Subject: Palletizing station for carton lines

Hello,

We equip packing halls where people still stack heavy cartons by hand. Please design a collaborative palletizing station: a robot arm with its gripper and control cabinet, all on one base that can be moved. We expect to sell 150 a year.

The cartons weigh up to 80 kg and can only be touched from above. They arrive behind the station, which fills two 1,200 × 800 mm pallets, one on each side, to 1.7 m above the floor. We need the full 80 kg at a reach of 1,850 mm from shoulder to wrist, five cartons a minute, and 18,000 working hours. The gripper must stay within 600 × 400 mm. Customers will change it, so the arm needs an ISO 9409-1-80-6-M8 tool face.

The halls offer single-phase 220 V, with 6.7 kW at most, and air at 6 bar through 12 mm tube. They are dusty and get splashed: IP54. The station may cover 2.1 × 1.9 m without its pallets and weigh 900 kg. A forklift moves it between lines; its forks are 150 × 50 mm, at 425 mm centres. M16 floor anchors are allowed.

People work nearby. ISO 10218-1 and IEC 60204-1 apply, and each hall has an area scanner to connect. A stop, or a power cut, must not drop the carton. The operator stands at the front and needs a touch screen and a stop button there.

Your workshop partner is a general machine builder. No single tool may cost more than €8,000, and two fitters do all the assembly. We aim for €29,000 per station ex works.

Kind regards,
Purchasing, packing lines

**Design reasoning**

## From a carton to joint torques

The carton alone loads the shoulder with 80 × 9.81 × 1.85 = 1,450 N m. With arm, gripper and gentle acceleration I estimate 2,800 N m there, 1,430 at the elbow and 410 at the wrist. I size the welds for six lifts a minute over 20,000 h: 7.2 million cycles.

With a pallet against the base's side, its far corner lies √(1,335² + 665²) = 1,491 mm from the turning axis.

## Standing between two pallets

The shoulder drive may push with 4,000 N m. The station and carton, (765 + 80) × 9.81 = 8.3 kN, must resist that.

| Base | Lever to tipping edge | Resists | Result |
|---|---|---|---|
| 1,070 mm wide | 535 mm | 4.4 kN m | only 1.1 times the push: a jolt tips it unless anchored |
| 1,700 mm wide throughout | 850 mm | 7.0 kN m | pushes each pallet 315 mm outward |
| 1,070 mm, with a 1,700 mm rear outrigger | about 720 mm | 6.0 kN m | 1.5 times the push; chosen |

The pallets stand in the corners before the outrigger. Four brackets take M16 anchors for sideways jolts. The base is a hollow weldment, 150 mm high; two 220 × 80 mm tunnels at 425 mm centres take the forks.

## The cabinet carries no arm

A cabinet stiff enough for the arm would need thick walls, and its doors would weaken them. Instead, a 250 mm square column with a 16 mm wall takes the moment straight to the base. The cabinet is then a 2 mm cover in three sections. Its front slopes at 45°, with the buttons about 0.9 m above the floor.

The column's lower weld sets its thickness. With a 12.5 mm wall on a 20 mm foot plate, I estimate a range of 56 MPa there. The weld bears 59, but steel practice asks a factor of 1.35 where a crack would fell the arm: 59 / 1.35 = 44 MPa. I count half of the 56 as pull along the wall and half as local bending. The 16 mm wall makes the column 1.2 times as strong against the first; with a 25 mm foot plate, the second falls by at least 1.25². That leaves 28 / 1.2 + 28 / 1.25² = 41 MPa, only 6% under the limit and from an estimate: the weld's stress must be calculated in detail before release.

## Five axes, three drive sizes

| Arm | For | Against |
|---|---|---|
| Four axes, parallel rods | level tool without a wrist motor | rods and pinch points near people |
| Six axes | tilts cartons | one more drive at the elbow for the shoulder to lift, for a tilt nobody needs |
| Five axes | level and turned cartons | one wrist motor more than with rods; chosen |

All joints share one hollow layout: cycloidal reducer 185:1, frameless motor, brake, two encoder discs and drive board. Base and shoulder share the large size, wrist and tool the small one. Motor torque × 185 × 0.85 gives the lifting torque.

| Joint | Needs, N m | Drive gives | Reducer, start and stop | Its bearings, tilting |
|---|---|---|---|---|
| J1 base | 1,850, to stop the stretched arm at 5 m/s² (estimate) | 3,300 | 4,000 | 4,000 |
| J2 shoulder | 2,800 | 3,300 | 4,000 | 4,000 |
| J3 elbow | 1,430 | 1,650 | 2,000 | 2,150 |
| J4 wrist | 410 | 500 | 620 | 780 |
| J5 tool | 35, for a 600 × 400 carton at 10 rad/s² | 500 | 620 | 780 |

Motor power limits the speed. At 60°/s the loaded shoulder takes 2,800 × 1.05 / 0.85 = 3.5 kW, its motor's full power; the empty arm reaches 90°/s.

The large reducer is rated 1,600 N m for 6,000 h at 15 rpm. At an estimated mean of 1,900 N m and 2.5 rpm it lasts 6,000 × 6 × (1,600/1,900)^(10/3) = 20,000 h.

## Processes under an €8,000 tool limit

Die-casting dies exceed the limit, and milling hollow housings from solid wastes most of the block. Sand casting needs only patterns and core boxes.

| Pieces | Material | Process and what it asks |
|---|---|---|
| Base, pedestal plates | S235 | laser-cut, tunnels bent, welded; arm pad faced after welding |
| Column, floor brackets | S235 | sawn from tube and angle |
| Cabinet, doors, deck box | DC01, 2 mm | laser-cut, bent at 2 mm inside radius |
| Backplate | DX51D, 3 mm | laser-cut, bent, unpainted |
| Arm foot, six housings | A356, aged to T6 | sand-cast round one core each; 3 mm stock on milled faces |
| Link tubes and flanges | 6061-T6 | turned, butt-welded, then finished |
| Motor flanges, sleeves, end shields, caps | 6061-T6 | turned; seats that must align share a chucking |
| Rotor shafts, cable tubes | 42CrMo4 | turned, ground |
| Suction blocks | 6063-T6 | sawn from a special extrusion |
| Tool flange, stem, crossbar, distributor, block ends | 6061-T6 | turned, sawn, milled or laser-cut |
| Flange covers; block gaskets | EPDM; NBR | moulded; die-cut |
| Drive boards; harness holders | FR4; PA12 | board line; laser-sintered |

The upper arm is a 194 × 10 mm tube. A moment swing of 3,000 N m, my estimate, gives 12.4 MPa at its weld, which bears 25 × (2/7.2)^(1/3) = 16 MPa. With the column's factor only 16.3 / 1.35 = 12.1 MPa remain: missed. A 12 mm wall would bring 10.6 MPa; the forearm's weld, loaded alike, needs 9 mm instead of 8. Neither is drawn yet.

Reducers, motors, brakes, encoders, bearings, switchgear, screen and pneumatics are bought.

## Gripping from above

Clamps and forks need a side or the underside, so vacuum remains. Three blocks carry 21 bellows cups each. I count 40 N per cup at −0.6 bar: 63 × 40 = 2.5 kN against 785 N of carton. Check valves close uncovered cups.

## Stopping without losing the carton

The controller brakes along the path at 5 m/s² at most, then closes the brakes; one second after the stop signal the safety relay removes power. A battery carries this through a mains failure, and without current the ejector keeps sucking while air lasts. In case the compressor stops too, a tank behind a check valve must feed it until a forklift props up the carton. At an estimated 200 l of free air a minute, ten minutes take 200 × 10 / (6 − 4) = 1,000 l of tank, too much for the base: it must stand in the hall, and its size is to be checked on the chosen ejector.

The shoulder brake holds 22 × 185 = 4,070 N m, 1.56 times the estimated 2,610 N m at standstill. A stronger one would jerk harder: I estimate that this brake alone already asks 2.4 kN of the cups, too close to their 2.5; the 120 cups below must cure that.

## Wires and hoses

Three power and earth cores and a 5 mm signal bundle run through the first four joints. In J4 they need 5.2 + 5 = 10.2 mm of a 14.6 mm opening. J4 twists them most: 180° over 0.40 m, or 450° per metre, though under 200° per metre in a pallet cycle; a twist test must show that they last 18,000 h. The 36 mm vacuum hose stays outside, under straps, where it can be changed.

## Assembly and service

1. Weld the base and pedestal; bolt on the pedestal and backplate.
2. Slide the fitted front and rear cabinet sections in from their ends, then close the middle.
3. Build each drive upright on its reducer.
4. Stack foot, drives, housings and links, threading the harness; close the caps last.
5. Fit the gripper and hose; set the zeros at the notches.

Four screws free a joint's cap and expose its drive board. Side and rear doors open to the electrics and the air regulator; the side door needs the left pallet moved away first.

## Check against the brief

| Target | Verdict |
|---|---|
| 80 kg at 1,850 mm | torque met by calculation, 2,800 of 3,300 N m at the shoulder; a supplier must confirm the reducers; missed by the link welds until their walls are thicker |
| Two pallets to 1.7 m | reach met: at the top the wrist is 690 mm above the shoulder, and with the tool over the far corner the arm spans 1,613 mm, and even at floor level 1,773 of its 1,850; paths round the stack to be tested |
| Five a minute | to be tested; two 90° swings take about 3.2 s of 12 |
| 18,000 h | to be tested; shoulder reducer 20,000 h with today's gripper |
| Gripper 600 × 400 mm | met with today's 63 cups: 511 × 355 mm over the screw heads; to be checked with the 120 asked for below: 15 × 8 at today's spacing make about 593 × 399 mm, but only in narrower blocks, as five of today's take 5 × 122 + 3 = 613 mm |
| ISO 9409-1-80-6-M8 | met: six M8 on an 80 mm circle, 50 mm pilot, 8 mm dowel |
| 220 V, 6.7 kW | to be tested: rated at 6.7 kW, or 30.5 A at unity power factor, which the rectifier will not reach; the 32 A breaker sees full power for under 3 s; the true peak current must be worked out and agreed with the halls |
| 6 bar, 12 mm tube | inlet and 10 bar regulator fit the tube; the ejector's flow at 6 bar is to be tested with 63 cups and with 120 |
| IP54 | to be tested: exhaust slots would leave the deck box open to dust and splashes, so a sealed pipe leads the ejector's air to a silencer outside; its back pressure, the whole cabinet and the arm's seals are to be tested |
| 2.1 × 1.9 m | met by the station: 1.87 × 1.70 m with brackets; the air tank needs a place of its own in the hall, still to be agreed |
| 900 kg | to be weighed: specified at 765 kg, to which the pieces add up by rough densities |
| Forks, M16 anchors | fit: 150 × 50 mm in 220 × 80, M16 in 18 mm holes; balance on the forks to be tested |
| ISO 10218-1, IEC 60204-1, scanner | stop category 1 and scanner socket provided; to be assessed |
| Screen and stop at the front | met: 15-inch touch screen and stop button on the front slope |
| No dropped carton | to be tested for ordinary stops and power cuts; missed if the harness is cut or the air runs out |
| 150 a year by two fitters | to be tested; 2 × 1,760 h / 150 leaves 23 h a station. The bought parts of a large drive alone weigh over 32 kg, so it is lifted by eye bolts |
| Tools under €8,000 | still to be costed before release; sand castings and one simple extrusion serve it |
| €29,000 | to be costed from quotes; three drive sizes, bent sheet and bought drive parts serve it |

Besides the link welds, two weak spots are still open:

- A cut harness closes all brakes together and may ask 3.2 kN of cups that hold 2.5 kN. Nobody may stand under the load; the scanner must ensure that. The gripper must hold 3.2 × 1.5 = 4.8 kN, which takes 4,800 / 40 = 120 cups in narrower, lighter blocks: five of today's, each a row longer, would add about 8 kg, or 8 × 9.81 × 1.85 = 145 N m, and cut the shoulder reducer's life to 6,000 × 6 × (1,600/2,045)^(10/3) = 16,000 h. Their weight, air use, pull on the carton's lid and hold on smaller cartons are to be tested.
- The arm is not force-limited. Safety near people rests on the scanner and monitored speed; the risk assessment must show that this suffices, and the buyer must say whether people may touch the moving arm.

## What could still fall: the carton or the arm

The 120 cups, the air tank and the thicker link walls are not yet in the model that follows. Before release the tank must be sized and given its place in the hall, and the walls and cups must be in the model, the cups in blocks light enough to leave the shoulder reducer its 18,000 h.

design.py (build123d, millimetres) builds the pieces and their assembly, and ends with product, the parts list, where each made piece names the folder of its shop programs. Part 1 of 5:

FILE: design.py
"""Five-axis collaborative palletizing station: 80 kg, 1850 mm, on a control cabinet and a steel base."""

import math
from collections import defaultdict, namedtuple
from functools import cache
from types import SimpleNamespace

from build123d import *


class Sizes(SimpleNamespace):
    """A named set of sizes."""

    __hash__ = object.__hash__


# ---------------------------------------------------------------- standards and fits
G18, G14, G12 = 9.73, 13.16, 20.96  # ISO 228 pipe threads G1/8, G1/4 and G1/2
PITCH = {3: 0.5, 4: 0.7, 5: 0.8, 6: 1, 8: 1.25, 10: 1.5, 16: 2, G18: 0.907, G14: 1.337, G12: 1.814}
CORE = {3: 2.5, 4: 3.3, 5: 4.2, 6: 5, 8: 6.8, 10: 8.5, 16: 14, G18: 8.8, G14: 11.8, G12: 19}
CLEAR = {3: 3.4, 4: 4.5, 5: 5.5, 6: 6.6, 8: 9, 10: 11, 16: 17.5}
HEAD = {3: 5.5, 4: 7, 5: 8.5, 6: 10, 8: 13, 10: 16, 16: 24}
KEY = {3: 2.5, 4: 3, 5: 4, 6: 5, 8: 6, 10: 8, 16: 14}
COUNTERBORE = {4: 8, 5: 10, 8: 16, 10: 19}
WASHER = {6: (6.4, 12, 1.6), 10: (10.5, 20, 2), 16: (17, 30, 3)}  # ISO 7089: bore, outside, thickness
CAPTIVE = {5: (9, 1), 6: (11, 1.6), 8: (15, 1.6), 10: (18, 2)}  # ISO 10644 captive washers, small series: outside, thickness
KEY_NOTCH = (3.2, 24.1)  # IEC 60947-5-1: width, and size across hole and notch
CLINCH = {4: (5.4, 7.9), 5: (6.4, 8.7)}  # self-clinching nuts: hole and body
DRILL_POINT = 140
PILOT_PLAY, MILLED_PLAY = 0.06, 0.16  # come off the spigot; the second where a large seat is milled
GLUE_PLAY = 0.04
PIN_STEP = 0.3  # comes off the head of the pin that clocks a reducer, so that the spigot alone centres it
PIN_PRESS = 0.02  # its shank is ground to p6, for a reamed H7 hole in aluminium
LEAD_IN = 0.6
STOCK, CAST_R = 3, 3  # machining stock and inside radius of castings
WELD_STOCK = 1  # stays on a link's flange until it is welded

# ---------------------------------------------------------------- base
BASE_W, BASE_L, BASE_H = 1070, 1490, 150
OUTRIGGER_W, OUTRIGGER_L = 1700, 230
DECK_T, SKIRT_T, TUNNEL_T, THICK_T = 8, 10, 5, 20
SKIRT_H = BASE_H - DECK_T
POCKET_W, POCKET_H, POCKET_Y = 220, 80, (605, 1030)
RIB_X = 210
GUIDE_HOLES = [(610, 38), (772, 108), (610, 108), (772, 38), (647, 45), (647, 97), (733, 45), (733, 97)]
BRACKET_X, BRACKET_W, BRACKET_H, BRACKET_L, BRACKET_T = 495, 76, 85, 75, 16
BRACKET_HOLES = [(x, z) for x in (-24, 24) for z in (30, 60)]
BRACKET_R, BRACKET_TOP_R, ANCHOR_D, ANCHOR_Y = 25, 8, 18, 47

# ---------------------------------------------------------------- cabinet; heights from the base's top
CAB_W, CAB_L, CAB_H, CAB_CORNER = 460, 1380, 970, 28
SHEET, BEND_R, SECTION_GAP = 2, 2, 0.5
SLOPE_Z = 700  # the screen slope rises from here at 45 degrees
SEAM_Y = (790, 1130)
FOOT_FLANGE, FOOT_SCREW_X = 20, 240
FRONT_SCREW_Y, MIDDLE_SCREW_Y, REAR_SCREW_Y = (66, 412, 758), (-137, 0, 137), (-88, 88)
MIDDLE_Y, REAR_Y = sum(SEAM_Y) / 2, (SEAM_Y[1] + CAB_L - SHEET) / 2
COVER_LIP, COVER_SCREWS = 66, [(195, -120), (195, 120)]
BEZEL_W, BEZEL_L, BEZEL_T, BEZEL_R, BEZEL_S = 346, 320, 8, 24, 203  # S: distance up the slope
SCREEN_W, SCREEN_L, SCREEN_S = 308, 232, 232  # 15 inch
SCREEN_FLANGE, SCREEN_WINDOW = (342, 262, 3), (SCREEN_W + 2, SCREEN_L + 2, 3)  # with its thickness; in the console, with its corner radius
SCREEN_SCREWS = [(x, y) for x in (-164, 164) for y in (-92, 0, 92)] + [(x, y) for x in (-55, 55) for y in (-124, 124)]
BEZEL_SCREWS = [(x, 53) for x in (-127.5, -25.5, 25.5, 127.5)]  # below and between the buttons
PANEL_FOAM, PANEL_GAP, PANEL_SPACER = 3, 2, 6  # a foam gasket lies on each side of the console; a spacer on each screw lets it be pressed by a third
BUTTON_S, BUTTON_X, BUTTON_HOLE = 75, (-102, -51, 0, 51, 102, 149), 22.5  # IEC 60947-5-1, 22 mm
BUTTON_PANEL, BUTTON_RELIEF = 4, 38  # such buttons clamp 1 to 6 mm, so the bezel is thinned from behind
LAMP_X, LAMP_Y, LAMP_D = 115, 420, 46
VENT, VENT_HOLE, VENT_SCREW, FRONT_VENT_Z, SIDE_VENT = 144, 120, 66, 126, (542, 855)
ISOLATOR_Z, ISOLATOR_W, ISOLATOR_SCREW = 475, 58, 18
PLUG_Z, PLUG_D = 50, 12
POST, POST_Z = 40, (40, 950)  # angles that stiffen and lap the seams
# Service doors: on the left for the electrics, at the rear for the air
SIDE_DOOR = Sizes(name="Side door", w=600, h=660, hinges=(-220, 220), wall=Plane((-CAB_W / 2, 410, 430), x_dir=(0, -1, 0), z_dir=(-1, 0, 0)))
REAR_DOOR = Sizes(name="Rear door", w=340, h=560, hinges=(-190, 190), wall=Plane((0, CAB_L, 600), x_dir=(-1, 0, 0), z_dir=(0, 1, 0)))
DOOR_DEPTH, DOOR_LAP, DOOR_SEAL, HINGE_GAP, HINGE_SCREW, LOCK_IN = 14, 40, 10, 8, (26, 15), 68
LOCK_FLATS, LOCK_SQUARE, TONGUE_T, TONGUE_RAMP, GASKET_FREE = 20, 8, 4, (14, 5), 16  # the ramp draws the door on to its gasket
BOX_W, BOX_L, BOX_H, BOX_LIP, BOX_SCREW_X = 280, 246, 160, 40, 100
BOX_SCREW_Y, BOX_PORT = BOX_L / 2 - 28, (15, 63)
EXHAUST_PORT = (BOX_PORT[0], 115)  # in the box's left side; a sealed pipe leads the ejector's air to a silencer there
EJECTOR_TOP, EJECTOR_STUDS, REAR_PASSAGE = BOX_H - SHEET - 1, [(0, -48), (0, 48)], (-105, -50)  # it hangs under the box's roof
GLAND_AT, AIR_INLET_AT = (-170, 90), (105, 200)  # on the rear wall
LINE_SOCKETS = {"Guard socket": (-90, 90), "Stop socket": (-30, 90), "Line socket": (30, 90), "Network socket": (90, 90), "Enabling socket": (150, 90)}  # on the rear wall
RELEASE_AT = {"Release selector": (-90, 922), "Release button": (-30, 922)}  # they open a brake without drive power; on the rear wall
MODE_KEY_AT = (90, 922)  # it locks the mode that the selector has chosen; on the rear wall

# ---------------------------------------------------------------- pedestal and backplate
COLUMN, COLUMN_T, COLUMN_R = 250, 16, 25  # EN 10210 square hollow section, whose corners carry the arm's moment into the foot
PEDESTAL_W, PEDESTAL_L, PEDESTAL_T = 2 * RIB_X, 330, 25  # T: the foot plate's thickness
PEDESTAL_BOLTS = [(x, y) for x in (-175, 175) for y in (-130, -45, 45, 130)]
HEAD_W, HEAD_L, HEAD_T, HARNESS_D = 446, 376, 12, 60  # the cabinet's top laps the head on all four sides
HEAD_WINDOW = 300  # the head is a ledge under the arm pad's rim; the arm's load goes from the pad straight into the column
REGULATOR_Z, REGULATOR_SCREW = 620, 38
HEAD_TOP = BASE_H + CAB_H - SHEET
COLUMN_Z, COLUMN_H = BASE_H + PEDESTAL_T, HEAD_TOP - BASE_H - PEDESTAL_T
COLUMN_PORT, COLUMN_PORT_D = (-40, 825), 25
BACK_X, BACK_Y, BACK_H, BACK_T, BACK_LIP, BACK_STEP = 50, 180, 740, 3, 45, (770, 60)
BACK_FOOT_Y, BACK_TIE_Z, BACK_SCREW_X = (240, 485, 730), (200, 680), BACK_X + 28
RAIL_Y, RAIL_Z, RAIL_L, RAIL_SCREW = 490, 620, 600, 292  # EN 60715 top-hat rail, 35 x 7.5
RAIL_UNITS = {  # place along the rail, width, height, depth
    "Circuit breaker": ((228,), 36, 85, 72),
    "Supply breaker": ((266,), 36, 85, 72),
    "Contactor": ((313, 361), 45, 85, 92),
    "Safety relay": ((409,), 45, 100, 112),
    "Power supply": ((464,), 60, 125, 115),
    "Terminal strip": ((526,), 62, 56, 48),
    "Motion controller": ((628,), 140, 110, 90),
    "Motion monitor": ((723,), 45, 100, 112),
    "Discharge relay": ((761,), 27, 85, 72),
}
PLATE_UNITS = {  # middle, width, height, depth
    "Earth bar": (205, 300, 16, 150, 14),
    "Mains filter": (275, 300, 70, 170, 60),
    "Rectifier": (430, 300, 130, 280, 200),
    "Backup supply": (575, 300, 120, 170, 125),
    "Discharge resistor": (680, 300, 40, 165, 20),
    "Braking resistor": (740, 300, 60, 265, 30),
}
EAR = 9  # screws of these stand so far beyond each end

# ---------------------------------------------------------------- arm
J1_Y, FOOT_H, FOOT_W, FOOT_T, FOOT_R, FOOT_BOLT = 955, 164, 324, 26, 20, 137
FOOT_WALL, FOOT_DOWEL = 9, (152, 70)
UPPER_ARM, FOREARM = 980, 870
SEAM = 1  # gap between two links
CAP_FLOOR, CAP_CHAMFER, CAP_GROOVES, CAP_GROOVE_DEPTH = 9, 7, 7, 5
CAP_SPIGOT, CAP_SEAT, LIP_H, FLOOR_T = 9, 4, 18, 20
O_RING, O_RING_SEAT = 2, (2.7, 1.6)  # a face seal: its cord, and the width and depth of its seat in the housing's mouth
ZERO_NOTCH, ZERO_ANGLE = (3, 2.5, 4), 180  # a gauge fits the notches on both sides of a joint's seam at its zero: width, depth, length
SEAL_DEPTH, PILOT_DEPTH, RECESS, SHIELD_SPIGOT, DRIVE_DEPTH, COVER_T = 8, 5, 2, 5, 20, 8
TUBE_STOP, TUBE_BUSH, THIN_SEAT = 3, 4, 4.5  # lip under the cable tube, its end in the edge bush, and the seats in the rotor shaft's ends
LEAD_ANGLE, THERMISTOR_ANGLE, BRAKE_ANGLE, SIGNAL_ANGLE, ENCODER_ANGLE = 105, 120, 293, 312, 340  # where the leads reach the board
BOARD_T, BOARD_ROOM, MODULE_H, MODULE_SCREW, BLOCK, PAD_T = 1.6, 28, 8, 20, (32, 50, 16), 3
MODULE_SLOT = 0.85  # SDIP-25L: its screw slots lie so far from the middle of its pins, toward the control row
SHIM = 0.2  # friction shims lie under the three rings of screws that carry a joint's torque
HUB_GROOVE = (2.8, 1.3)  # with the shim it presses the O-ring that shuts the grease in by a quarter, inside the shim and the hub's screws
SOCKET_Y = 14
# The arm's harness is loose, fine-stranded FEP cores: three double-insulated ones for power and earth, and a laced bundle of fourteen of 1.05 mm
THICK_CORE, THIN_CORE, SIGNAL_D, SENSOR_LEAD = 3.2, 2.4, 5, 1.8  # outside diameters: 2.5 mm2, 1 mm2, the bundle, and the sensor's coiled lead of 4 x 0.05 mm2
SENSOR_COIL = (6, 14, 34, 8)  # that lead in the cable tube of J5: radius, pitch, pitch where it runs out, and turns
GRIP_WEB, GRIP_LIP, GRIP_L = 1.5, 1.4, 4.6  # the rubber grip in a board's bore: between its holes, its rim, and its length under that rim
HOLDER_H, HOLDER_W, HOLDER_LIFT, HOLDER_BOSS, HOLDER_OUT, HOLDER_TONGUE = 5, 7, 1.5, 10, 5, 16  # the harness holder on two of a board's posts
TIE_W, TIE_T, TIE_Z = 4.8, 1.2, -10  # the cable tie round its tongue
LUG_T, LUG_OUT, LUG_H = 0.8, 8, 12  # an upright ring lug on each housing's earth screws

# A keyed header with its plug in it: its size, the height at which the cable leaves along x, and the middle of its pins along x
Socket = namedtuple("Socket", "depth w h lead pins", defaults=(0, 0))
SOCKETS = {"Power socket": Socket(33, 13, 14, 10, -12), "Wrist power socket": Socket(12, 15, 23, 19), "Signal socket": Socket(7, 18, 16, 14),
           "Motor socket": Socket(16, 13, 26), "Wrist motor socket": Socket(8, 15, 18), "Thermistor socket": Socket(6, 7.5, 10),
           "Brake socket": Socket(5, 6, 8), "Encoder socket": Socket(5, 10, 8)}
# Molex Mega-Fit: pins and pegs, as x, y and hole from the middle of the pins
SOCKET_HOLES = {"Power socket": [(x, y, 1.8) for x in (-2.75, 2.75) for y in (-2.85, 2.85)] + [(10.05, 0, 3)],
                "Motor socket": [(x, y, 1.8) for x in (-2.85, 2.85) for y in (-2.85, 2.85)] + [(-5.62, -5.33, 1.8)]}

Bolts = namedtuple("Bolts", "d length pcd count first")  # thread, screw length, pitch circle, number, first angle

# inner, outer: where the power and the signal socket stand, toward the hollow shaft and toward the stub
LARGE_BOARD = Sizes(name="L", d=166, bore=36, pcd=138, inner=(52, 46), outer=(45, 56), under=68, power="Power socket", motor="Motor socket",
                    module="STGIPS30C60", module_amps=30, module_x=-43, shunt="15mR", fuse="16A 500V", brake_ohms=27, core=THICK_CORE)
SMALL_BOARD = Sizes(name="S", d=116, bore=22, pcd=94, inner=(31, 31), outer=(38, 38), under=47, power="Wrist power socket", motor="Wrist motor socket",
                    module="STGIPS14K60", module_amps=14, module_x=-36, shunt="33mR", fuse="5A 450V", brake_ohms=58, core=THIN_CORE)


def joint_size(**given):
    """The sizes of a joint module, and the heights that follow from them. z runs from the output face to the cap."""
    s = Sizes(**given)
    s.flange_z = s.hub_z + s.flange_t  # back of the motor flange
    s.ring_z = s.flange_z + RECESS  # where the housing bears on it
    s.flange_top = s.ring_z - SHIM
    s.shield_z = s.flange_z + s.sleeve_l
    s.shield_top = s.shield_z + s.shield_t
    s.brake_z = s.shield_top - RECESS
    s.brake_top = s.brake_z + s.brake[1]
    s.stator_z = s.flange_z + s.stator_gap
    s.rotor_z, s.rotor_l = s.stator_z + s.end_turn, s.stator[2] - 2 * s.end_turn
    s.board_z = s.shield_top + s.spacer
    s.cap_z = s.board_z + BOARD_ROOM + CAP_FLOOR - s.cap_h
    s.shaft_z, s.shaft_top = s.hub_z - DRIVE_DEPTH, s.brake_top + 6
    s.disc_top, s.peak = s.brake_top + 10, s.reducer[1]
    s.tube_d, s.tube_z, s.tube_top = s.tube_bearing[1], TUBE_STOP - s.spigot[1], s.disc_top + TUBE_BUSH
    s.dowel_at = (s.ring_bolts.pcd / 2, s.dowel_angle)  # clocks the module and its shim in the housing
    return s


# motor: kW, N m, A, and the rpm up to which it gives full torque; the drive weakens the field above that.
# reducer: N m for a life of 6000 h at 15 rpm, at start and stop, in an emergency stop, and tilting on its bearings.
# rated: motor x ratio x 0.85, for lifting; peak: the reducer's start and stop torque, to which the drive limits its current.
# speed holds for the empty arm: with 80 kg at full reach the motors' power allows 60 degrees a second at J2 and 90 at J3.
# Over a cycle J2 averages 1900 N m at 2.5 rpm, which gives its reducer 20 000 h.
# brake_nm: just over 1.5 times what the joint holds with 80 kg at full stretch (J2 2610 and J3 1040 N m with the cups level, as the load is rated; J4 410
#   with them upright), and no more, for a harder stop would tear the carton off. Anywhere over the pallets the stop of one brake asks of the cups
#   2.4 kN (J2), 2.3 (J3) and 2.2 (J4) at most, with a friction of 0.5; they hold 2.5.
LARGE = joint_size(
    name="L", d=285, cap_h=14, groove=(6, 14), cap_bolts=Bolts(5, 16, 270, 4, 45), wall=8, lip=256, seal_seat=273, ring=(216, 16),
    gear=(256, 22), spigot=(222, 20), case_d=220, hub_d=190, hub_z=72, input_d=62, mate_t=28, dowel=8,
    output_bolts=Bolts(10, 40, 238, 12, 15), hub_bolts=Bolts(10, 30, 160, 12, 0), ring_bolts=Bolts(10, 40, 234, 12, 0),
    flange_d=254, flange_t=23, bearing=("6910", 50, 72, 12), shaft_seal=(65, 8), hub_ring=110,
    stator=(160, 100, 108), stator_gap=8, end_turn=12, sleeve_d=184, sleeve_l=127, sleeve_foot=(214, 8), sleeve_bolts=Bolts(6, 20, 200, 4, 45),
    shaft_bore=34, drive=(49, 45), rotor_seat=56, disc_seat=40, tube=(32, 27), tube_seat=48, tube_bearing=("6706", 30, 37, 4), tube_seal=4, dowel_angle=6.5,
    shield_t=16, shield_bolts=Bolts(6, 30, 172, 4, 0), lead=(71, 10), brake=(124, 32), brake_bolts=Bolts(6, 45, 112, 3, 0),
    disc_d=72, reader_bolts=Bolts(3, 20, 86, 3, 60), spacer=60, board=LARGE_BOARD, core=THICK_CORE, earth_angle=105,
    ratio=185, motor=(3.5, 21, 12, 1600), reducer=(1600, 4000, 8000, 4000), brake_nm=22, rated=3300, speed=90,
    grams=dict(ring=9500, hub=11500, input=900, stator=6200, rotor=2300, brake=1900, disc=180, bearing=65, tube_bearing=4))
MEDIUM = joint_size(
    name="M", d=226, cap_h=14, groove=(5, 11), cap_bolts=Bolts(4, 12, 214, 4, 45), wall=7, lip=202, seal_seat=216, ring=(170, 14),
    gear=(200, 18), spigot=(172, 20), case_d=170, hub_d=146, hub_z=50, input_d=50, mate_t=26, dowel=6,
    output_bolts=Bolts(8, 35, 186, 8, 22.5), hub_bolts=Bolts(8, 25, 122, 12, 0), ring_bolts=Bolts(6, 30, 185, 16, 11.25),
    flange_d=198, flange_t=21, bearing=("6908", 40, 62, 12), shaft_seal=(52, 6), hub_ring=85,
    stator=(130, 82, 68), stator_gap=7, end_turn=9, sleeve_d=148, sleeve_l=83, sleeve_foot=(168, 6), sleeve_bolts=Bolts(5, 16, 158, 4, 45),
    shaft_bore=29, drive=(39, 36), rotor_seat=45, disc_seat=35, tube=(27, 22), tube_seat=39, tube_bearing=("6705", 25, 32, 4), tube_seal=4, dowel_angle=0,
    shield_t=14, shield_bolts=Bolts(4, 25, 139, 4, 0), lead=(59, 8), brake=(104, 24), brake_bolts=Bolts(5, 35, 92, 3, 0),
    disc_d=60, reader_bolts=Bolts(3, 20, 74, 3, 60), spacer=45, board=LARGE_BOARD, core=THIN_CORE, earth_angle=90,
    ratio=185, motor=(2, 10.5, 8, 1800), reducer=(800, 2000, 4000, 2150), brake_nm=9, rated=1650, speed=120,
    grams=dict(ring=4700, hub=5100, input=380, stator=2600, rotor=950, brake=1000, disc=110, bearing=55, tube_bearing=3.5))
SMALL = joint_size(
    name="S", d=172, cap_h=12, groove=(4, 8), cap_bolts=Bolts(4, 12, 159, 4, 45), wall=7, lip=146, seal_seat=162, ring=(121, 12),
    gear=(150, 14), spigot=(120, 20), case_d=120, hub_d=104, hub_z=29, input_d=40, mate_t=24, dowel=5,
    output_bolts=Bolts(6, 25, 136, 8, 22.5), hub_bolts=Bolts(5, 20, 88, 8, 22.5), ring_bolts=Bolts(5, 25, 131, 8, 0),
    flange_d=141, flange_t=17, bearing=("6906", 30, 47, 9), shaft_seal=(40, 5), hub_ring=60,
    stator=(88, 54, 40), stator_gap=4, end_turn=6, sleeve_d=104, sleeve_l=51, sleeve_foot=(119, 5), sleeve_bolts=Bolts(4, 12, 111.5, 4, 45),
    shaft_bore=21, drive=(29, 27), rotor_seat=34, disc_seat=26, tube=(19, 15), tube_seat=27, tube_bearing=("6703", 17, 23, 4), tube_seal=3, dowel_angle=10,
    shield_t=11, shield_bolts=Bolts(3, 20, 96, 4, 0), lead=(39.5, 5.5), brake=(70, 18), brake_bolts=Bolts(3, 25, 62, 3, 0),
    disc_d=44, reader_bolts=Bolts(3, 20, 54, 3, 60), spacer=40, board=SMALL_BOARD, core=THIN_CORE, earth_angle=112.5,
    ratio=185, motor=(0.75, 3.2, 3.5, 2250), reducer=(250, 620, 1250, 780), brake_nm=3.5, rated=500, speed=150,
    grams=dict(ring=2000, hub=1900, input=210, stator=680, rotor=230, brake=360, disc=40, bearing=22, tube_bearing=2))
SIZES = (LARGE, MEDIUM, SMALL)
J1_BRAKE_NM = 10  # J1 holds no weight; if its drive fails, this brake stops the stretched arm at 5 m/s2, which the cups bear
HOLLOW = Sizes(name="F", d=210, cap_h=14, groove=(5, 11), cap_bolts=Bolts(4, 12, 196, 4, 45), wall=7, lip=182)  # the forearm's housing holds no module

# Links between the joints: tube, its machined ends, flange, the radial screws at the far end, and the flare over the flange
UPPER = Sizes(name="Upper arm", d=194, wall=10, fit=179, lap=40, screw=(8, 20), band=(200, 34),
              flange=(260, 20), pilot=LARGE.spigot[0], bolts=LARGE.output_bolts._replace(length=30), dowel=LARGE.dowel, flare=(286, 46))
FORE = Sizes(name="Forearm", d=140, wall=8, fit=129, lap=30, screw=(6, 16), band=(148, 30),
             flange=(190, 16), pilot=148, bolts=Bolts(8, 25, 168, 8, 22.5), dowel=6, flare=(210, 42))
RADIAL_SCREWS, SUNK, LINK_PILOT = 8, 0.5, 8
# The tube is butt-welded through its whole wall to a tapered neck of the flange, whose hub centres it and backs the root. A rated carton at 5 m/s2 swings
# the moment there by 1200 N m in the forearm and 3000 in the upper arm: 12.4 MPa in both, where such a weld (IIW FAT 25) bears 16 for 7.2 million cycles.
NECK_L, NECK_TAPER, LINK_HUB, WELD_BEVEL, WELD_LAND = 14, 4, 12, 30, 1  # under the flare

# Housings: a barrel round the module, and a stub at height `at` that ends `reach` from its axis, in an output face or a tube's spigot.
# turn: the angle of that output face on its joint, at the joint's zero
SHOULDER = Sizes(size=LARGE, end=LARGE.cap_z, at=165, reach=182, stub=(280, 280), blend=12, mate=LARGE, link=None, driven=True, turn=0)
ELBOW = Sizes(size=MEDIUM, end=MEDIUM.cap_z, at=131, reach=143, stub=(190, 194), blend=8, mate=None, link=UPPER, driven=True)
ROOT = Sizes(size=HOLLOW, end=225, at=112, reach=118, stub=(212, 212), blend=5, mate=MEDIUM, link=None, driven=False, front=226, turn=90)
WRIST = Sizes(size=SMALL, end=SMALL.cap_z, at=80, reach=100, stub=(146, 146), blend=5, mate=None, link=FORE, driven=True)
HAND = Sizes(size=SMALL, end=SMALL.cap_z, at=88, reach=138, stub=(154, 164), blend=4, mate=SMALL, link=None, driven=True, turn=-90)
# Where the harness swings round the motor between its tie and the next joint, as radius, angle and height
SHOULDER.slack = [(112, 30, 252), (114, 52, 226), (114, 42, 184), (116, 16, SHOULDER.at)]
HAND.slack = [(67, 44, 116), (67, 78, 115), (67, 78, 80), (70, 42, 84)]
ELBOW.slack = WRIST.slack = []
# In shoulder and elbow the arm's moment passes from the module's shelf into the stub, so the shelf runs out there without a notch:
# the radius on its two faces, the radius at which its edge sweeps into the stub's neck, and how far that edge lies from the barrel's axis
SHOULDER.runout, ELBOW.runout = (16, 16, 136), (8, 20, 114)
ROOT.runout = WRIST.runout = HAND.runout = None
UPPER.length = UPPER_ARM - SHOULDER.reach - UPPER.flange[1] - ELBOW.reach
FORE.length = FOREARM - ROOT.at - FORE.flange[1] - WRIST.reach

# ---------------------------------------------------------------- tool
TOOL_D, TOOL_T = 156, 34
ISO_PCD, ISO_PILOT, ISO_DEPTH, ISO_DOWEL = 80, 50, 6, 8  # ISO 9409-1-80-6-M8
SENSOR_D, SENSOR_H, SENSOR_BOLTS = 98, 44, Bolts(8, 40, ISO_PCD, 6, 30)
SENSOR_FLUTES = (12, 8, 16)  # round its top: number, width, length
SENSOR_PLUG = (12, 11)  # its keyed M8 plug stands in the tool flange's bore
STEM_D, STEM_L, STEM_FLANGE, STEM_BOLTS = 56, 186, 12, Bolts(8, 25, ISO_PCD, 6, 0)
STEM_BORE, STEM_PILOT, BAR_BOLTS, BAR_DOWEL = 20, 26, Bolts(8, 20, 41, 4, 45), 6
BAR_L, BAR_W, BAR_T, BAR_SCREWS = 510, 90, 15, [(x, y) for x in (-40, 40) for y in (-35, 35)]
BLOCK_X, BLOCK_W, BLOCK_H, BLOCK_L, NOSE_T, TAIL_T, GASKET_T = (-193, 0, 193), 120, 45, 310, 26, 12, 2
GASKET_GAP = 0.85 * GASKET_T  # as the end screws press it
BLOCK_SIDE, BLOCK_TOP, BLOCK_FLOOR, BLOCK_PORT_Y = 10, 9, 6, -125
BLOCK_LAND = (32, 17)  # from here outward the top is so thick that its screw holes stay out of the vacuum
DISTRIBUTOR_X, DISTRIBUTOR_W, DISTRIBUTOR_H, INLET_X, OUTLET_X, OUTLET_Z = (29, 89), 86, 35, 50, 66, 12
NOSE_SCREWS = [(-9.5, 8), (9.5, 8)]
BLOCK_GROOVE, END_SCREWS = (7, 3), [(x, z) for x in (-54.5, 54.5) for z in (-14, 14)]
CUP_D, CUP_H, CUPS = 37, 45, [(39 * i, 44 * k) for i in (-1, 0, 1) for k in range(-3, 4)]
HOSE_D, STRAP_T = 36, 2


# ================================================================ features that many pieces share
Holes = namedtuple("Holes", "name face spots d depth kind blind bore sink", defaults=("drill", False, None, None))
Holes.__doc__ = "A set of like holes in a face: drilled, tapped or reamed; bore is a counterbore's (diameter, depth), sink a countersink's diameter."


def polar(r, angle):
    return r * math.cos(math.radians(angle)), r * math.sin(math.radians(angle))


def circle_of(bolts):
    return [polar(bolts.pcd / 2, bolts.first + 360 * k / bolts.count) for k in range(bolts.count)]


def square_of(half):
    return [(x, y) for x in (-half, half) for y in (-half, half)]


def up(z):
    return Plane.XY.offset(z)


def down(z):
    return Plane((0, 0, z), x_dir=(1, 0, 0), z_dir=(0, 0, -1))


def tapped(name, face, bolts, grip):
    """Blind threads for screws that first pass through `grip`."""
    return Holes(name, face, circle_of(bolts), bolts.d, math.ceil(bolts.length - grip + 1.6 * PITCH[bolts.d]), "tap", True)


def counterbored(name, face, bolts, depth, sunk):
    return Holes(name, face, circle_of(bolts), CLEAR[bolts.d], depth, bore=(COUNTERBORE[bolts.d], sunk))


def mirrored(spots):
    """Places as a face that looks down sees them."""
    return [(x, -y) for x, y in spots]


def drilled_depth(holes):
    """How deep the full diameter of a blind hole's drill goes."""
    return holes.depth + {"drill": 0, "ream": 1, "tap": 1.6 * PITCH.get(holes.d, 0)}[holes.kind]


def drill_size(holes):
    return {"drill": holes.d, "ream": holes.d - 0.2, "tap": CORE.get(holes.d)}[holes.kind]


def chamfered(points):
    """Corners (r, z, chamfer) of a section, as plain points."""
    out = []
    for k, point in enumerate(points):
        here = Vector(*point[:2])
        beside = [Vector(*points[j][:2]) for j in (k - 1, (k + 1) % len(points))] if len(point) > 2 else []
        out += [here + (p - here).normalized() * point[2] for p in beside] or [here]
    return [(p.X, p.Y) for p in out]


def half_section(points, rounded=()):
    with BuildSketch(Plane.XZ) as sketch:
        Polygon(*chamfered(points), align=None)
        for corner in rounded:
            fillet(sketch.vertices().sort_by_distance(corner)[0], CAST_R)
    return sketch.sketch


def spin(points, mode=Mode.ADD, rounded=()):
    """Revolves a half section about z."""
    revolve(half_section(points, rounded), Axis.Z, mode=mode)


def rod(d, z0, z1, mode=Mode.ADD, plane=Plane.XY):
    add(Solid.make_cylinder(d / 2, z1 - z0, plane.offset(z0)), mode=mode)


def brick(x0, x1, y0, y1, z0, z1, mode=Mode.ADD):
    add(Solid.make_box(x1 - x0, y1 - y0, z1 - z0, Plane((x0, y0, z0))), mode=mode)


def hole_shape(holes):
    r, points = holes.d / 2, []
    if holes.bore:
        points += [(holes.bore[0] / 2, 0), (holes.bore[0] / 2, -holes.bore[1]), (r, -holes.bore[1])]
    elif holes.sink:
        points += [(holes.sink / 2, 0), (r, r - holes.sink / 2)]
    else:
        points += [(r, 0)]
    points += [(r, -holes.depth)]
    if holes.blind:
        core, floor = drill_size(holes) / 2, drilled_depth(holes)
        points += [(core, -holes.depth), (core, -floor)] * (holes.kind != "drill")
        points += [(0, -floor - core / math.tan(math.radians(DRILL_POINT / 2)))]
    else:
        points += [(0, -holes.depth)]
    with BuildPart() as hole:
        spin([(0, 0), *points])
    return hole.part


def drill(*sets):
    add([holes.face.location * Pos(*spot) * shape for holes in sets for shape in [hole_shape(holes)] for spot in holes.spots], mode=Mode.SUBTRACT)


def threads(*sets):
    """The tapped holes of a piece, as the product lists them."""
    return [{"male": False, "d": h.d, "pitch": PITCH[h.d], "from": h.face.from_local_coords((*p, 0)), "to": h.face.from_local_coords((*p, -h.depth))}
            for h in sets if h.kind == "tap" for p in h.spots]


def folded(plane, points, t=SHEET, r=BEND_R):
    """The section of a bent sheet: one of its faces runs through the points, and the metal lies to the left of them."""
    line = [Vector(*p) for p in points]
    ways = [(b - a).normalized() for a, b in zip(line, line[1:])]
    lefts = [Vector(-w.Y, w.X) for w in ways]
    other = [p + (a + b) * t / (1 + a.dot(b)) for p, a, b in zip(line, lefts[:1] + lefts, lefts + lefts[-1:])]
    with BuildSketch(plane) as sketch:
        Polygon(*line, *other[::-1], align=None)
        for k in range(1, len(line) - 1):
            outside, inside = (line[k], other[k]) if ways[k - 1].cross(ways[k]).Z > 0 else (other[k], line[k])
            fillet(sketch.vertices().sort_by_distance(inside)[0], r)
            fillet(sketch.vertices().sort_by_distance(outside)[0], r + t)
    return sketch.sketch


def window(plane, at, w, h, r=0):
    with BuildSketch(plane) as sketch:
        with Locations(at):
            RectangleRounded(w, h, r) if r else Rectangle(w, h)
    return sketch.sketch


def two_flats(z, d, across):
    with BuildSketch(up(z)) as sketch:
        Circle(d / 2)
        Rectangle(d + 2, across, mode=Mode.INTERSECT)
    return sketch.sketch


def keyed_holes(plane, spots, milled=False):
    """Holes for 22 mm buttons, each with its key notch; a milled notch has a round end."""
    wide, long = KEY_NOTCH[0], KEY_NOTCH[1] - BUTTON_HOLE / 2
    with BuildSketch(plane) as sketch:
        with Locations(*spots):
            Circle(BUTTON_HOLE / 2)
            with Locations((0, long / 2)):
                (SlotOverall if milled else Rectangle)(long, wide, rotation=90)
    return sketch.sketch


def zero_notch(face, d, angle):
    """A notch in the rim of a face of that diameter."""
    wide, deep, long = ZERO_NOTCH
    with BuildSketch(face) as sketch:
        with PolarLocations(d / 2, 1, angle):
            SlotOverall(2 * deep, wide)
            with Locations((deep, 0)):
                Rectangle(2 * deep, wide)
    extrude(sketch.sketch, -long, mode=Mode.SUBTRACT)


def hexagon(z, across):
    with BuildSketch(up(z)) as sketch:
        RegularPolygon(across / 2, 6, major_radius=False)
    return sketch.sketch


def make_ring(inner, outer, z0, z1):
    with BuildPart() as ring:
        rod(outer, z0, z1)
        rod(inner, z0, z1, Mode.SUBTRACT)
    return ring.part


# ================================================================ base
def deck_holes():
    feet = [*FRONT_SCREW_Y, *(MIDDLE_Y + y for y in MIDDLE_SCREW_Y), *(REAR_Y + y for y in REAR_SCREW_Y)]
    spots = [(side * FOOT_SCREW_X, y) for side in (-1, 1) for y in feet] + [(BACK_SCREW_X, y) for y in BACK_FOOT_Y]
    return [Holes("cabinet threads", up(DECK_T), spots, 6, DECK_T, "tap"),
            Holes("pedestal holes", up(DECK_T), [(x, J1_Y + y) for x, y in PEDESTAL_BOLTS], CLEAR[16], DECK_T)]


def make_plate(w, length, t, holes=(), corner=0, notches=(), align=(Align.CENTER, Align.CENTER)):
    """A flat laser-cut plate; notches are (x, width, height) in its lower edge."""
    with BuildPart() as plate:
        with BuildSketch():
            RectangleRounded(w, length, corner, align=align) if corner else Rectangle(w, length, align=align)
            for x, wide, high in notches:
                with Locations((x, 0)):
                    Rectangle(wide, 2 * high, mode=Mode.SUBTRACT)
        extrude(amount=t)
        if holes:
            drill(*holes)
    return plate.part


ON_EDGE, FROM_CORNER = (Align.CENTER, Align.MIN), (Align.MIN, Align.MIN)


def make_deck():
    return make_plate(BASE_W, BASE_L, DECK_T, deck_holes(), align=ON_EDGE)


def make_outrigger_top():
    return make_plate(OUTRIGGER_W, OUTRIGGER_L, DECK_T, align=ON_EDGE)


def bracket_threads():
    return [Holes("bracket threads", up(SKIRT_T), [(side * BRACKET_X + x, z) for side in (-1, 1) for x, z in BRACKET_HOLES], 10, SKIRT_T, "tap")]


def guide_threads():
    return [Holes("pallet guide threads", up(SKIRT_T), [(side * x, z) for side in (-1, 1) for x, z in GUIDE_HOLES], 8, SKIRT_T, "tap")]


def make_front_skirt():
    return make_plate(BASE_W, SKIRT_H, SKIRT_T, bracket_threads(), align=ON_EDGE)


def make_cross_skirt():
    return make_plate(OUTRIGGER_W, SKIRT_H, SKIRT_T, guide_threads(), align=ON_EDGE)


def make_rear_skirt():
    return make_plate(OUTRIGGER_W, SKIRT_H, SKIRT_T, bracket_threads(), align=ON_EDGE)


def make_end_skirt():
    return make_plate(OUTRIGGER_L - 2 * SKIRT_T, SKIRT_H, SKIRT_T, align=FROM_CORNER)


def make_side_skirt():
    return make_plate(BASE_L - SKIRT_T, SKIRT_H, SKIRT_T, notches=[(y - SKIRT_T, POCKET_W, POCKET_H) for y in POCKET_Y], align=FROM_CORNER)


def make_base_rib():
    return make_plate(BASE_L - SKIRT_T, SKIRT_H, DECK_T, notches=[(y - SKIRT_T, POCKET_W + 2 * TUNNEL_T + 1, POCKET_H + TUNNEL_T) for y in POCKET_Y], align=FROM_CORNER)


def make_fork_tunnel():
    with BuildPart() as tunnel:
        inside = [(-POCKET_W / 2, 0), (-POCKET_W / 2, POCKET_H), (POCKET_W / 2, POCKET_H), (POCKET_W / 2, 0)]
        extrude(folded(Plane.YZ, inside, TUNNEL_T, 6), BASE_W / 2 - SKIRT_T, both=True)
    return tunnel.part


def doubler_holes():
    return [Holes("pedestal threads", up(THICK_T), PEDESTAL_BOLTS, 16, THICK_T, "tap")]


def make_doubler():
    return make_plate(PEDESTAL_W, PEDESTAL_L, THICK_T, doubler_holes())


def bracket_holes():
    return [Holes("screw holes", Plane.XZ.offset(BRACKET_T), BRACKET_HOLES, CLEAR[10], BRACKET_T),
            Holes("anchor hole", up(BRACKET_T), [(0, -ANCHOR_Y)], ANCHOR_D, BRACKET_T)]


def make_floor_bracket():
    with BuildPart() as bracket:
        brick(-BRACKET_W / 2, BRACKET_W / 2, -BRACKET_L, 0, 0, BRACKET_T)
        fillet(bracket.edges().filter_by(Axis.Z).group_by(Axis.Y)[0], BRACKET_R)
        brick(-BRACKET_W / 2, BRACKET_W / 2, -BRACKET_T, 0, 0, BRACKET_H)
        fillet(bracket.edges().filter_by(Axis.Y).group_by(Axis.Z)[-1], BRACKET_TOP_R)
        drill(*bracket_holes())
    return bracket.part


# ================================================================ pedestal
def make_pedestal_foot():
    holes = [Holes("bolt holes", up(PEDESTAL_T), PEDESTAL_BOLTS, CLEAR[16], PEDESTAL_T)]
    return make_plate(PEDESTAL_W, PEDESTAL_L, PEDESTAL_T, holes, corner=10)


REGULATOR_SCREWS = [(-REGULATOR_SCREW, 0), (REGULATOR_SCREW, 0)]


def column_holes():
    front, rear = Plane.XZ.offset(COLUMN / 2), Plane((0, COLUMN / 2, REGULATOR_Z - PEDESTAL_T), x_dir=(-1, 0, 0), z_dir=(0, 1, 0))
    return [Holes("harness hole", front, [COLUMN_PORT], COLUMN_PORT_D, COLUMN_T),
            Holes("backplate threads", front, [(BACK_SCREW_X, z - PEDESTAL_T) for z in BACK_TIE_Z], 6, COLUMN_T, "tap"),
            Holes("regulator threads", rear, REGULATOR_SCREWS, 5, COLUMN_T, "tap")]


def make_column():
    with BuildPart() as column:
        with BuildSketch():
            RectangleRounded(COLUMN, COLUMN, COLUMN_R)
            RectangleRounded(COLUMN - 2 * COLUMN_T, COLUMN - 2 * COLUMN_T, COLUMN_R - COLUMN_T, mode=Mode.SUBTRACT)
        extrude(amount=COLUMN_H)
        drill(*column_holes())
    return column.part


def head_holes():
    return [Holes("cover threads", up(HEAD_T), [(side * x, y) for side in (-1, 1) for x, y in COVER_SCREWS], 5, HEAD_T, "tap")]


def make_pedestal_head():
    with BuildPart() as head:
        add(make_plate(HEAD_W, HEAD_L, HEAD_T, head_holes(), corner=6))
        extrude(window(Plane.XY, (0, J1_Y - MIDDLE_Y), HEAD_WINDOW, HEAD_WINDOW, 6), HEAD_T, mode=Mode.SUBTRACT)
    return head.part


FOOT_DOWELS = [FOOT_DOWEL, (-FOOT_DOWEL[0], -FOOT_DOWEL[1])]


def pad_holes():
    face = up(THICK_T)
    return [Holes("harness hole", face, [(0, 0)], HARNESS_D, THICK_T),
            Holes("foot threads", face, square_of(FOOT_BOLT), 16, THICK_T, "tap"),
            Holes("dowel holes", face, FOOT_DOWELS, 8, 10, "ream", True)]


def make_arm_pad():
    return make_plate(FOOT_W, FOOT_W, THICK_T, pad_holes(), corner=FOOT_R)


# ================================================================ cabinet; its origin is the middle of the lower front edge
HALF, SQRT2 = CAB_W / 2, math.sqrt(2)
UNDER_SLOPE = SLOPE_Z - SHEET * SQRT2
KNEE_Y = CAB_H - SHEET - UNDER_SLOPE
SLOPE = Plane((0, 0, SLOPE_Z), x_dir=(1, 0, 0), z_dir=(0, -1, 1))
PANEL_SCREWS = [(x, SCREEN_S + y) for x, y in SCREEN_SCREWS] + BEZEL_SCREWS
RIGHT_WALL = Plane((HALF, 0, 0), x_dir=(0, 1, 0), z_dir=(1, 0, 0))
REAR_WALL = Plane((0, CAB_L, 0), x_dir=(-1, 0, 0), z_dir=(0, 1, 0))
RIGHT_CORNER = Plane((HALF - CAB_CORNER / 2, CAB_CORNER / 2, 0), x_dir=(1, 1, 0), z_dir=(1, -1, 0))
LEFT_CORNER = Plane((CAB_CORNER / 2 - HALF, CAB_CORNER / 2, 0), x_dir=(1, -1, 0), z_dir=(-1, -1, 0))


def vent_opening(wall, x, y):
    extrude(window(wall, (x, y), VENT_HOLE, VENT_HOLE, 6), -SHEET, mode=Mode.SUBTRACT)
    drill(Holes("fan screws", wall, [(x + u, y + v) for u, v in square_of(VENT_SCREW)], CLEAR[4], SHEET))


def make_front_panel():
    wing = CAB_CORNER / SQRT2
    root = (BEND_R + SHEET) * math.tan(math.radians(22.5)) - wing
    with BuildPart() as panel:
        extrude(folded(Plane.XY, [(-HALF, CAB_CORNER), (CAB_CORNER - HALF, 0), (HALF - CAB_CORNER, 0), (HALF, CAB_CORNER)]), UNDER_SLOPE, dir=(0, 0, 1))
        for corner, side in ((RIGHT_CORNER, 1), (LEFT_CORNER, -1)):
            with BuildSketch(corner):
                Polygon((side * root, UNDER_SLOPE), (side * wing, UNDER_SLOPE), (side * wing, UNDER_SLOPE + CAB_CORNER), align=None)
            extrude(amount=SHEET, dir=-corner.z_dir)
        vent_opening(Plane.XZ, 0, FRONT_VENT_Z)
        drill(Holes("isolator shaft", Plane.XZ, [(0, ISOLATOR_Z)], 12, SHEET),
              Holes("isolator screws", Plane.XZ, [(x, ISOLATOR_Z + z) for x, z in square_of(ISOLATOR_SCREW)], CLEAR[4], SHEET),
              Holes("spare cable hole", RIGHT_CORNER, [(0, PLUG_Z)], PLUG_D, SHEET))
    return panel.part


def wall_with_foot(part, side, y0, y1, screws, top=()):
    """A side wall from y0 to y1 with its foot flange turned outward, and perhaps a lip at the top."""
    points = [*(top or [(HALF - SHEET, CAB_H - SHEET)]), (HALF - SHEET, 0), (HALF + FOOT_FLANGE, 0)]
    extrude(folded(Plane.XZ.offset(-y0), [(side * x, z) for x, z in points][::side]), y1 - y0, dir=(0, 1, 0))
    fillet(part.edges().filter_by(Axis.Z).group_by(Axis.X)[-1 if side > 0 else 0], 8)
    drill(Holes("foot screws", up(SHEET), [(side * FOOT_SCREW_X, y) for y in screws], CLEAR[6], SHEET))


def front_wall(part, side):
    wall_with_foot(part, side, CAB_CORNER + SHEET / SQRT2, SEAM_Y[0] - SECTION_GAP, FRONT_SCREW_Y)
    above = folded(Plane.YZ, [(0, UNDER_SLOPE), (KNEE_Y, CAB_H - SHEET), (CAB_L, CAB_H - SHEET)], t=CAB_H / 4)
    extrude(above, CAB_W, both=True, mode=Mode.SUBTRACT)


def make_right_wall():
    with BuildPart() as wall:
        front_wall(wall, 1)
        vent_opening(RIGHT_WALL, *SIDE_VENT)
    return wall.part


def hinge_x(door):
    return -door.w / 2 - HINGE_GAP


def hinge_screws(door, face, side):
    """side -1: in the wall; 1: in the door."""
    return Holes("hinge screws", face, [(hinge_x(door) + side * HINGE_SCREW[0], z + k * HINGE_SCREW[1]) for z in door.hinges for k in (-1, 1)], CLEAR[5], SHEET)


def doorway(door):
    extrude(window(door.wall, (0, 0), door.w - 2 * DOOR_LAP, door.h - 2 * DOOR_LAP, 10), -SHEET, mode=Mode.SUBTRACT)
    drill(hinge_screws(door, door.wall, -1))


def make_left_wall():
    with BuildPart() as wall:
        front_wall(wall, -1)
        doorway(SIDE_DOOR)
    return wall.part


def make_seam_post():
    with BuildPart() as post:
        extrude(folded(Plane.XY, [(-POST, -POST / 2), (0, -POST / 2), (0, POST / 2)]), (POST_Z[1] - POST_Z[0]) / 2, both=True)
    return post.part

def make_console():
    with BuildPart() as console:
        extrude(folded(Plane.YZ, [(0, UNDER_SLOPE), (KNEE_Y, CAB_H - SHEET), (SEAM_Y[0] - SECTION_GAP, CAB_H - SHEET)]), HALF, both=True)
        with BuildSketch(SLOPE):
            for side in (-1, 1):
                Polygon((side * (HALF - CAB_CORNER), -SHEET), (side * HALF, -SHEET), (side * HALF, CAB_CORNER * SQRT2 - SHEET), align=None)
            with Locations((0, SCREEN_S)):
                RectangleRounded(*SCREEN_WINDOW)
        extrude(amount=SHEET, dir=-SLOPE.z_dir, mode=Mode.SUBTRACT)
        drill(Holes("buttons", SLOPE, [(x, BUTTON_S) for x in BUTTON_X], BUTTON_RELIEF, SHEET),
              Holes("bezel screws", SLOPE, PANEL_SCREWS, CLEAR[3], SHEET),
              Holes("lamps", up(CAB_H), [(-LAMP_X, LAMP_Y), (LAMP_X, LAMP_Y)], BUTTON_HOLE, SHEET))
    return console.part


def make_middle_cover():
    half = (SEAM_Y[1] - SEAM_Y[0]) / 2 - SECTION_GAP
    with BuildPart() as cover:
        wall_with_foot(cover, 1, -half, half, MIDDLE_SCREW_Y, top=[(HALF - COVER_LIP, CAB_H - SHEET), (HALF - SHEET, CAB_H - SHEET)])
        drill(Holes("top screws", up(CAB_H), COVER_SCREWS, CLEAR[5], SHEET))
    return cover.part


def make_rear_wall():
    half = CAB_L - SHEET - REAR_Y
    with BuildPart() as wall:
        wall_with_foot(wall, 1, -half, half, REAR_SCREW_Y)
        fillet(wall.edges().filter_by(Axis.X).group_by(Axis.Z)[-1], BEND_R)
    return wall.part


BOX_SCREWS = [(x, y) for x in (-BOX_SCREW_X, BOX_SCREW_X) for y in (-BOX_SCREW_Y, BOX_SCREW_Y)]


def make_back_panel():
    top = Plane((0, REAR_Y, CAB_H))
    with BuildPart() as panel:
        extrude(folded(Plane.YZ, [(SEAM_Y[1], CAB_H - SHEET), (CAB_L - SHEET, CAB_H - SHEET), (CAB_L - SHEET, 0)]), HALF, both=True)
        drill(Holes("box screws", top, BOX_SCREWS, CLEAR[4], SHEET),
              Holes("air and cable passage", top, [REAR_PASSAGE], COLUMN_PORT_D, SHEET),
              Holes("mains gland", REAR_WALL, [(-GLAND_AT[0], GLAND_AT[1])], 25.5, SHEET),
              Holes("air inlet", REAR_WALL, [(-AIR_INLET_AT[0], AIR_INLET_AT[1])], BUTTON_HOLE, SHEET))
        extrude(keyed_holes(REAR_WALL, [(-x, z) for x, z in (*LINE_SOCKETS.values(), *RELEASE_AT.values(), MODE_KEY_AT)]), -SHEET, mode=Mode.SUBTRACT)
        doorway(REAR_DOOR)
    return panel.part


def make_door(door):
    rim, inset = 2 - DOOR_DEPTH, BEND_R + SHEET + 1
    with BuildPart() as leaf:
        for plane, across, along in ((Plane.XZ, door.w, door.h), (Plane.YZ, door.h, door.w)):
            extrude(folded(plane, [(across / 2, rim), (across / 2, 0), (-across / 2, 0), (-across / 2, rim)]), along / 2 - inset, both=True)
        drill(hinge_screws(door, Plane.XY, 1))
        extrude(Pos(door.w / 2 - LOCK_IN, 0) * two_flats(0, BUTTON_HOLE, LOCK_FLATS + 0.2), -SHEET, mode=Mode.SUBTRACT)
    return leaf.part


BEZEL_BUTTONS, BEZEL_THREADS = [(x, BUTTON_S - BEZEL_S) for x in BUTTON_X], [(x, y - BEZEL_S) for x, y in PANEL_SCREWS]


def bezel_threads():
    return [Holes("screw threads", down(0), mirrored(BEZEL_THREADS), 3, 5.8, "tap", True)]


def make_bezel_blank():
    with BuildPart() as blank:
        with BuildSketch():
            RectangleRounded(BEZEL_W, BEZEL_L, BEZEL_R)
            with Locations((0, SCREEN_S - BEZEL_S)):
                RectangleRounded(SCREEN_W + 1, SCREEN_L + 1, 4, mode=Mode.SUBTRACT)
            with Locations(*BEZEL_BUTTONS):
                Circle(BUTTON_HOLE / 2, mode=Mode.SUBTRACT)
        extrude(amount=BEZEL_T)
    return blank.part


def make_bezel():
    with BuildPart() as bezel:
        add(make_bezel_blank())
        drill(Holes("reliefs", down(0), mirrored(BEZEL_BUTTONS), BUTTON_RELIEF, BEZEL_T - BUTTON_PANEL), *bezel_threads())
        extrude(keyed_holes(Plane.XY, BEZEL_BUTTONS, milled=True), BEZEL_T, mode=Mode.SUBTRACT)
    return bezel.part


def make_bezel_gasket():
    """It closes round the screen's window, each button's hole and each screw. Drawn free, from the console's face."""
    with BuildPart() as gasket:
        with BuildSketch():
            RectangleRounded(BEZEL_W, BEZEL_L, BEZEL_R)
            with Locations((0, SCREEN_S - BEZEL_S)):
                RectangleRounded(*SCREEN_WINDOW, mode=Mode.SUBTRACT)
            with Locations(*BEZEL_BUTTONS):
                Circle(BUTTON_RELIEF / 2, mode=Mode.SUBTRACT)
            with Locations(*BEZEL_THREADS):
                Circle(PANEL_SPACER / 2, mode=Mode.SUBTRACT)
        extrude(amount=PANEL_FOAM)
    return gasket.part


def make_screen_gasket():
    """On the screen's flange, it closes the bottom of the slot between screen and bezel. Drawn free, from the console's back."""
    with BuildPart() as gasket:
        with BuildSketch(up(PANEL_GAP - PANEL_FOAM)):
            RectangleRounded(*SCREEN_FLANGE[:2], 3)
            RectangleRounded(*SCREEN_WINDOW, mode=Mode.SUBTRACT)
            with Locations(*SCREEN_SCREWS):
                Circle(PANEL_SPACER / 2, mode=Mode.SUBTRACT)
        extrude(amount=PANEL_FOAM)
    return gasket.part


def make_box_hood():
    with BuildPart() as hood:
        extrude(folded(Plane.XZ, [(BOX_W / 2, 0), (BOX_W / 2, BOX_H), (-BOX_W / 2, BOX_H), (-BOX_W / 2, 0)]), BOX_L / 2, both=True)
        drill(Holes("hose port", Plane.YZ.offset(BOX_W / 2), [BOX_PORT], 32.5, SHEET),
              Holes("exhaust port", Plane.YZ.offset(SHEET - BOX_W / 2), [EXHAUST_PORT], 32.5, SHEET))
    return hood.part


def box_nuts():
    return Holes("clinch nuts", up(SHEET), [p for p in BOX_SCREWS if p[1] < 0], CLINCH[4][0], SHEET)


def make_box_end():
    with BuildPart() as end:
        extrude(folded(Plane.YZ, [(-BOX_L / 2, BOX_H - SHEET), (-BOX_L / 2, 0), (BOX_LIP - BOX_L / 2, 0)]), BOX_W / 2 - SHEET, both=True)
        fillet(end.edges().filter_by(Axis.Y).group_by(Axis.Z)[-1], BEND_R)
        drill(box_nuts())
    return end.part


BACK_FACE = Plane((BACK_X, 0, 0), x_dir=(0, -1, 0), z_dir=(-1, 0, 0))
BACK_END = J1_Y - COLUMN / 2


def backplate_nuts():
    units = [(y, z + k * (h / 2 + EAR)) for y, z, _, h, _ in PLATE_UNITS.values() for k in (-1, 1)]
    return Holes("clinch nuts", Plane.YZ.offset(BACK_X + BACK_T), units + [(RAIL_Y + k * RAIL_SCREW, RAIL_Z) for k in (-1, 1)], CLINCH[5][0], BACK_T)


def make_backplate():
    with BuildPart() as plate:
        extrude(folded(Plane.XZ.offset(-BACK_Y), [(BACK_X, BACK_H), (BACK_X, 0), (BACK_X + BACK_LIP, 0)], BACK_T, BACK_T), BACK_STEP[0] - BACK_Y, dir=(0, 1, 0))
        extrude(folded(up(BACK_STEP[1]), [(BACK_X + BACK_LIP, BACK_END), (BACK_X, BACK_END), (BACK_X, BACK_Y)], BACK_T, BACK_T), BACK_H - BACK_STEP[1], dir=(0, 0, 1))
        drill(backplate_nuts(), Holes("foot screws", up(BACK_T), [(BACK_SCREW_X, y) for y in BACK_FOOT_Y], CLEAR[6], BACK_T),
              Holes("tie screws", Plane.XZ.offset(BACK_T - BACK_END), [(BACK_SCREW_X, z) for z in BACK_TIE_Z], CLEAR[6], BACK_T))
    return plate.part


# ================================================================ bought parts of the cabinet; a panel's outer face is z = 0
def vent_threads():
    return [Holes("panel screws", down(0), square_of(VENT_SCREW), 4, 8, "tap")]


def make_filter_fan():
    with BuildPart() as fan:
        extrude(window(Plane.XY, (0, 0), VENT, VENT, 3), 9)
        with BuildSketch(Plane.YZ):
            with GridLocations(12, 1, 12, 1):
                Polygon((-5.5, 9), (5.5, 9), (-3.5, 16), (-5.5, 16), align=None)
        extrude(amount=VENT / 2 - 3, both=True)
        extrude(window(Plane.XY, (0, 0), VENT_HOLE - 1, VENT_HOLE - 1, 6), -45)
        rod(112, -45, 2, Mode.SUBTRACT)
        rod(48, -42, 2)
        with GridLocations(1, 12, 1, 9):
            Box(104, 2.5, 32, mode=Mode.SUBTRACT)
        drill(*vent_threads())
    return fan.part


def make_touch_screen():
    with BuildPart() as screen:
        extrude(window(Plane.XY, (0, 0), SCREEN_W, SCREEN_L, 4), SHEET + 2 * PANEL_GAP + BEZEL_T)
        extrude(window(Plane.XY, (0, 0), *SCREEN_FLANGE[:2]), -SCREEN_FLANGE[2])
        brick(-155, 155, -116, 116, -40, -SCREEN_FLANGE[2])
        drill(Holes("screws", Plane.XY, SCREEN_SCREWS, CLEAR[3], SCREEN_FLANGE[2]))
    return screen.part


def make_panel_device(head, behind=40, d=22):
    """A button, lamp, lock or gland: the half section of its head, on a threaded barrel."""
    with BuildPart() as device:
        spin([(0, -behind), (d / 2, -behind), (d / 2, 0), *head])
    return device.part


def make_keyed_device(head, behind=40):
    """One whose lug sits in the hole's key notch."""
    with BuildPart() as device:
        add(make_panel_device(head, behind))
        with Locations((0, BUTTON_HOLE / 2 - 0.1, -1)):
            Cylinder(KEY_NOTCH[0] / 2 - 0.1, 2)
    return device.part


def make_legend_ring():
    with BuildPart() as ring:
        rod(50, 0, 1)
        extrude(keyed_holes(Plane.XY, [(0, 0)]), 1, mode=Mode.SUBTRACT)
    return ring.part


def make_line_socket():
    """With its sealing cap on."""
    return make_keyed_device([(14, 0), (14, 3), (10, 3), (10, 16, 1), (0, 16)], 22)


def make_stop_button():
    return make_keyed_device([(14, 0), (14, 8), (18, 10), (18, 16), (15, 20), (8, 22), (0, 22.5)], 45)


def make_push_button():
    return make_keyed_device([(13, 0), (13, 2), (11.5, 4), (9, 4), (9, 5), (0, 5)])


def make_selector():
    with BuildPart() as selector:
        add(make_keyed_device([(15, 0), (15, 6), (13, 8), (0, 8)]))
        extrude(window(up(8), (0, 0), 7, 25, 3), 12)
    return selector.part


def make_usb_socket():
    with BuildPart() as socket:
        add(make_keyed_device([(13.5, 0), (13.5, 2), (0, 2)]))
        with GridLocations(1, 8.5, 1, 2):
            Box(13, 5, 18, mode=Mode.SUBTRACT)
    return socket.part


def make_lamp_base():
    return make_panel_device([(LAMP_D / 2, 0), (LAMP_D / 2, 20), (0, 20)], 22)


def make_lamp_dome():
    with BuildPart() as dome:
        with Locations((0, 0, 20)):
            Sphere(LAMP_D / 2 - 1, arc_size1=0, align=(Align.CENTER, Align.CENTER, Align.MIN))
    return dome.part


@cache
def make_lock_nut(d):
    with BuildPart() as nut:
        extrude(hexagon(0, d + 6), 5)
        rod(d, 0, 5, Mode.SUBTRACT)
    return nut.part


def isolator_threads():
    return [Holes("panel screws", down(0), square_of(ISOLATOR_SCREW), 4, 7.5, "tap")]


def make_isolator_plate():
    with BuildPart() as plate:
        extrude(window(Plane.XY, (0, 0), ISOLATOR_W, ISOLATOR_W, 5), 9)
        rod(10.2, 0, 9, Mode.SUBTRACT)
        drill(*isolator_threads())
    return plate.part


def make_isolator_knob():
    with BuildPart() as knob:
        spin([(0, -14), (5, -14), (5, 9), (21, 9), (19, 22), (0, 22)])
        extrude(window(up(22), (0, 0), 12, 42, 4), 16)
    return knob.part


def make_isolator_switch():
    with BuildPart() as switch:
        brick(-26, 26, -26, 26, -3, 0)
        brick(-12, 12, -30, 30, -20, -3)
        brick(-13, 13, -36, 36, -65, -20)
        rod(10.2, -14, 0, Mode.SUBTRACT)
        drill(Holes("screws", Plane.XY, square_of(ISOLATOR_SCREW), CLEAR[4], 3))
    return switch.part


def make_hole_plug():
    with BuildPart() as plug:
        spin([(0, -5), (PLUG_D / 2 + 0.1, -5), (PLUG_D / 2 + 0.1, 0), (PLUG_D / 2 + 1.5, 0), (PLUG_D / 2 + 1, 1), (0, 1)])
    return plug.part


def make_grommet():
    with BuildPart() as grommet:
        r = COLUMN_PORT_D / 2 + 0.1
        spin([(r - 2, -10), (r, -10), (r, 0), (r + 3, 0), (r + 3, 2), (r - 2, 2)])
    return grommet.part


def make_cable_gland():
    with BuildPart() as gland:
        add(make_panel_device([(14, 0), (14, 22), (10, 28), (0, 28)], 10, 25))
        extrude(hexagon(0, 33), 6)
        rod(13, -10, 28, Mode.SUBTRACT)
    return gland.part


def make_air_inlet():
    with BuildPart() as inlet:
        add(make_panel_device([(10, 0), (10, 16), (0, 16)], 22))
        extrude(hexagon(0, 27), 6)
        rod(12, -22, 16, Mode.SUBTRACT)
    return inlet.part
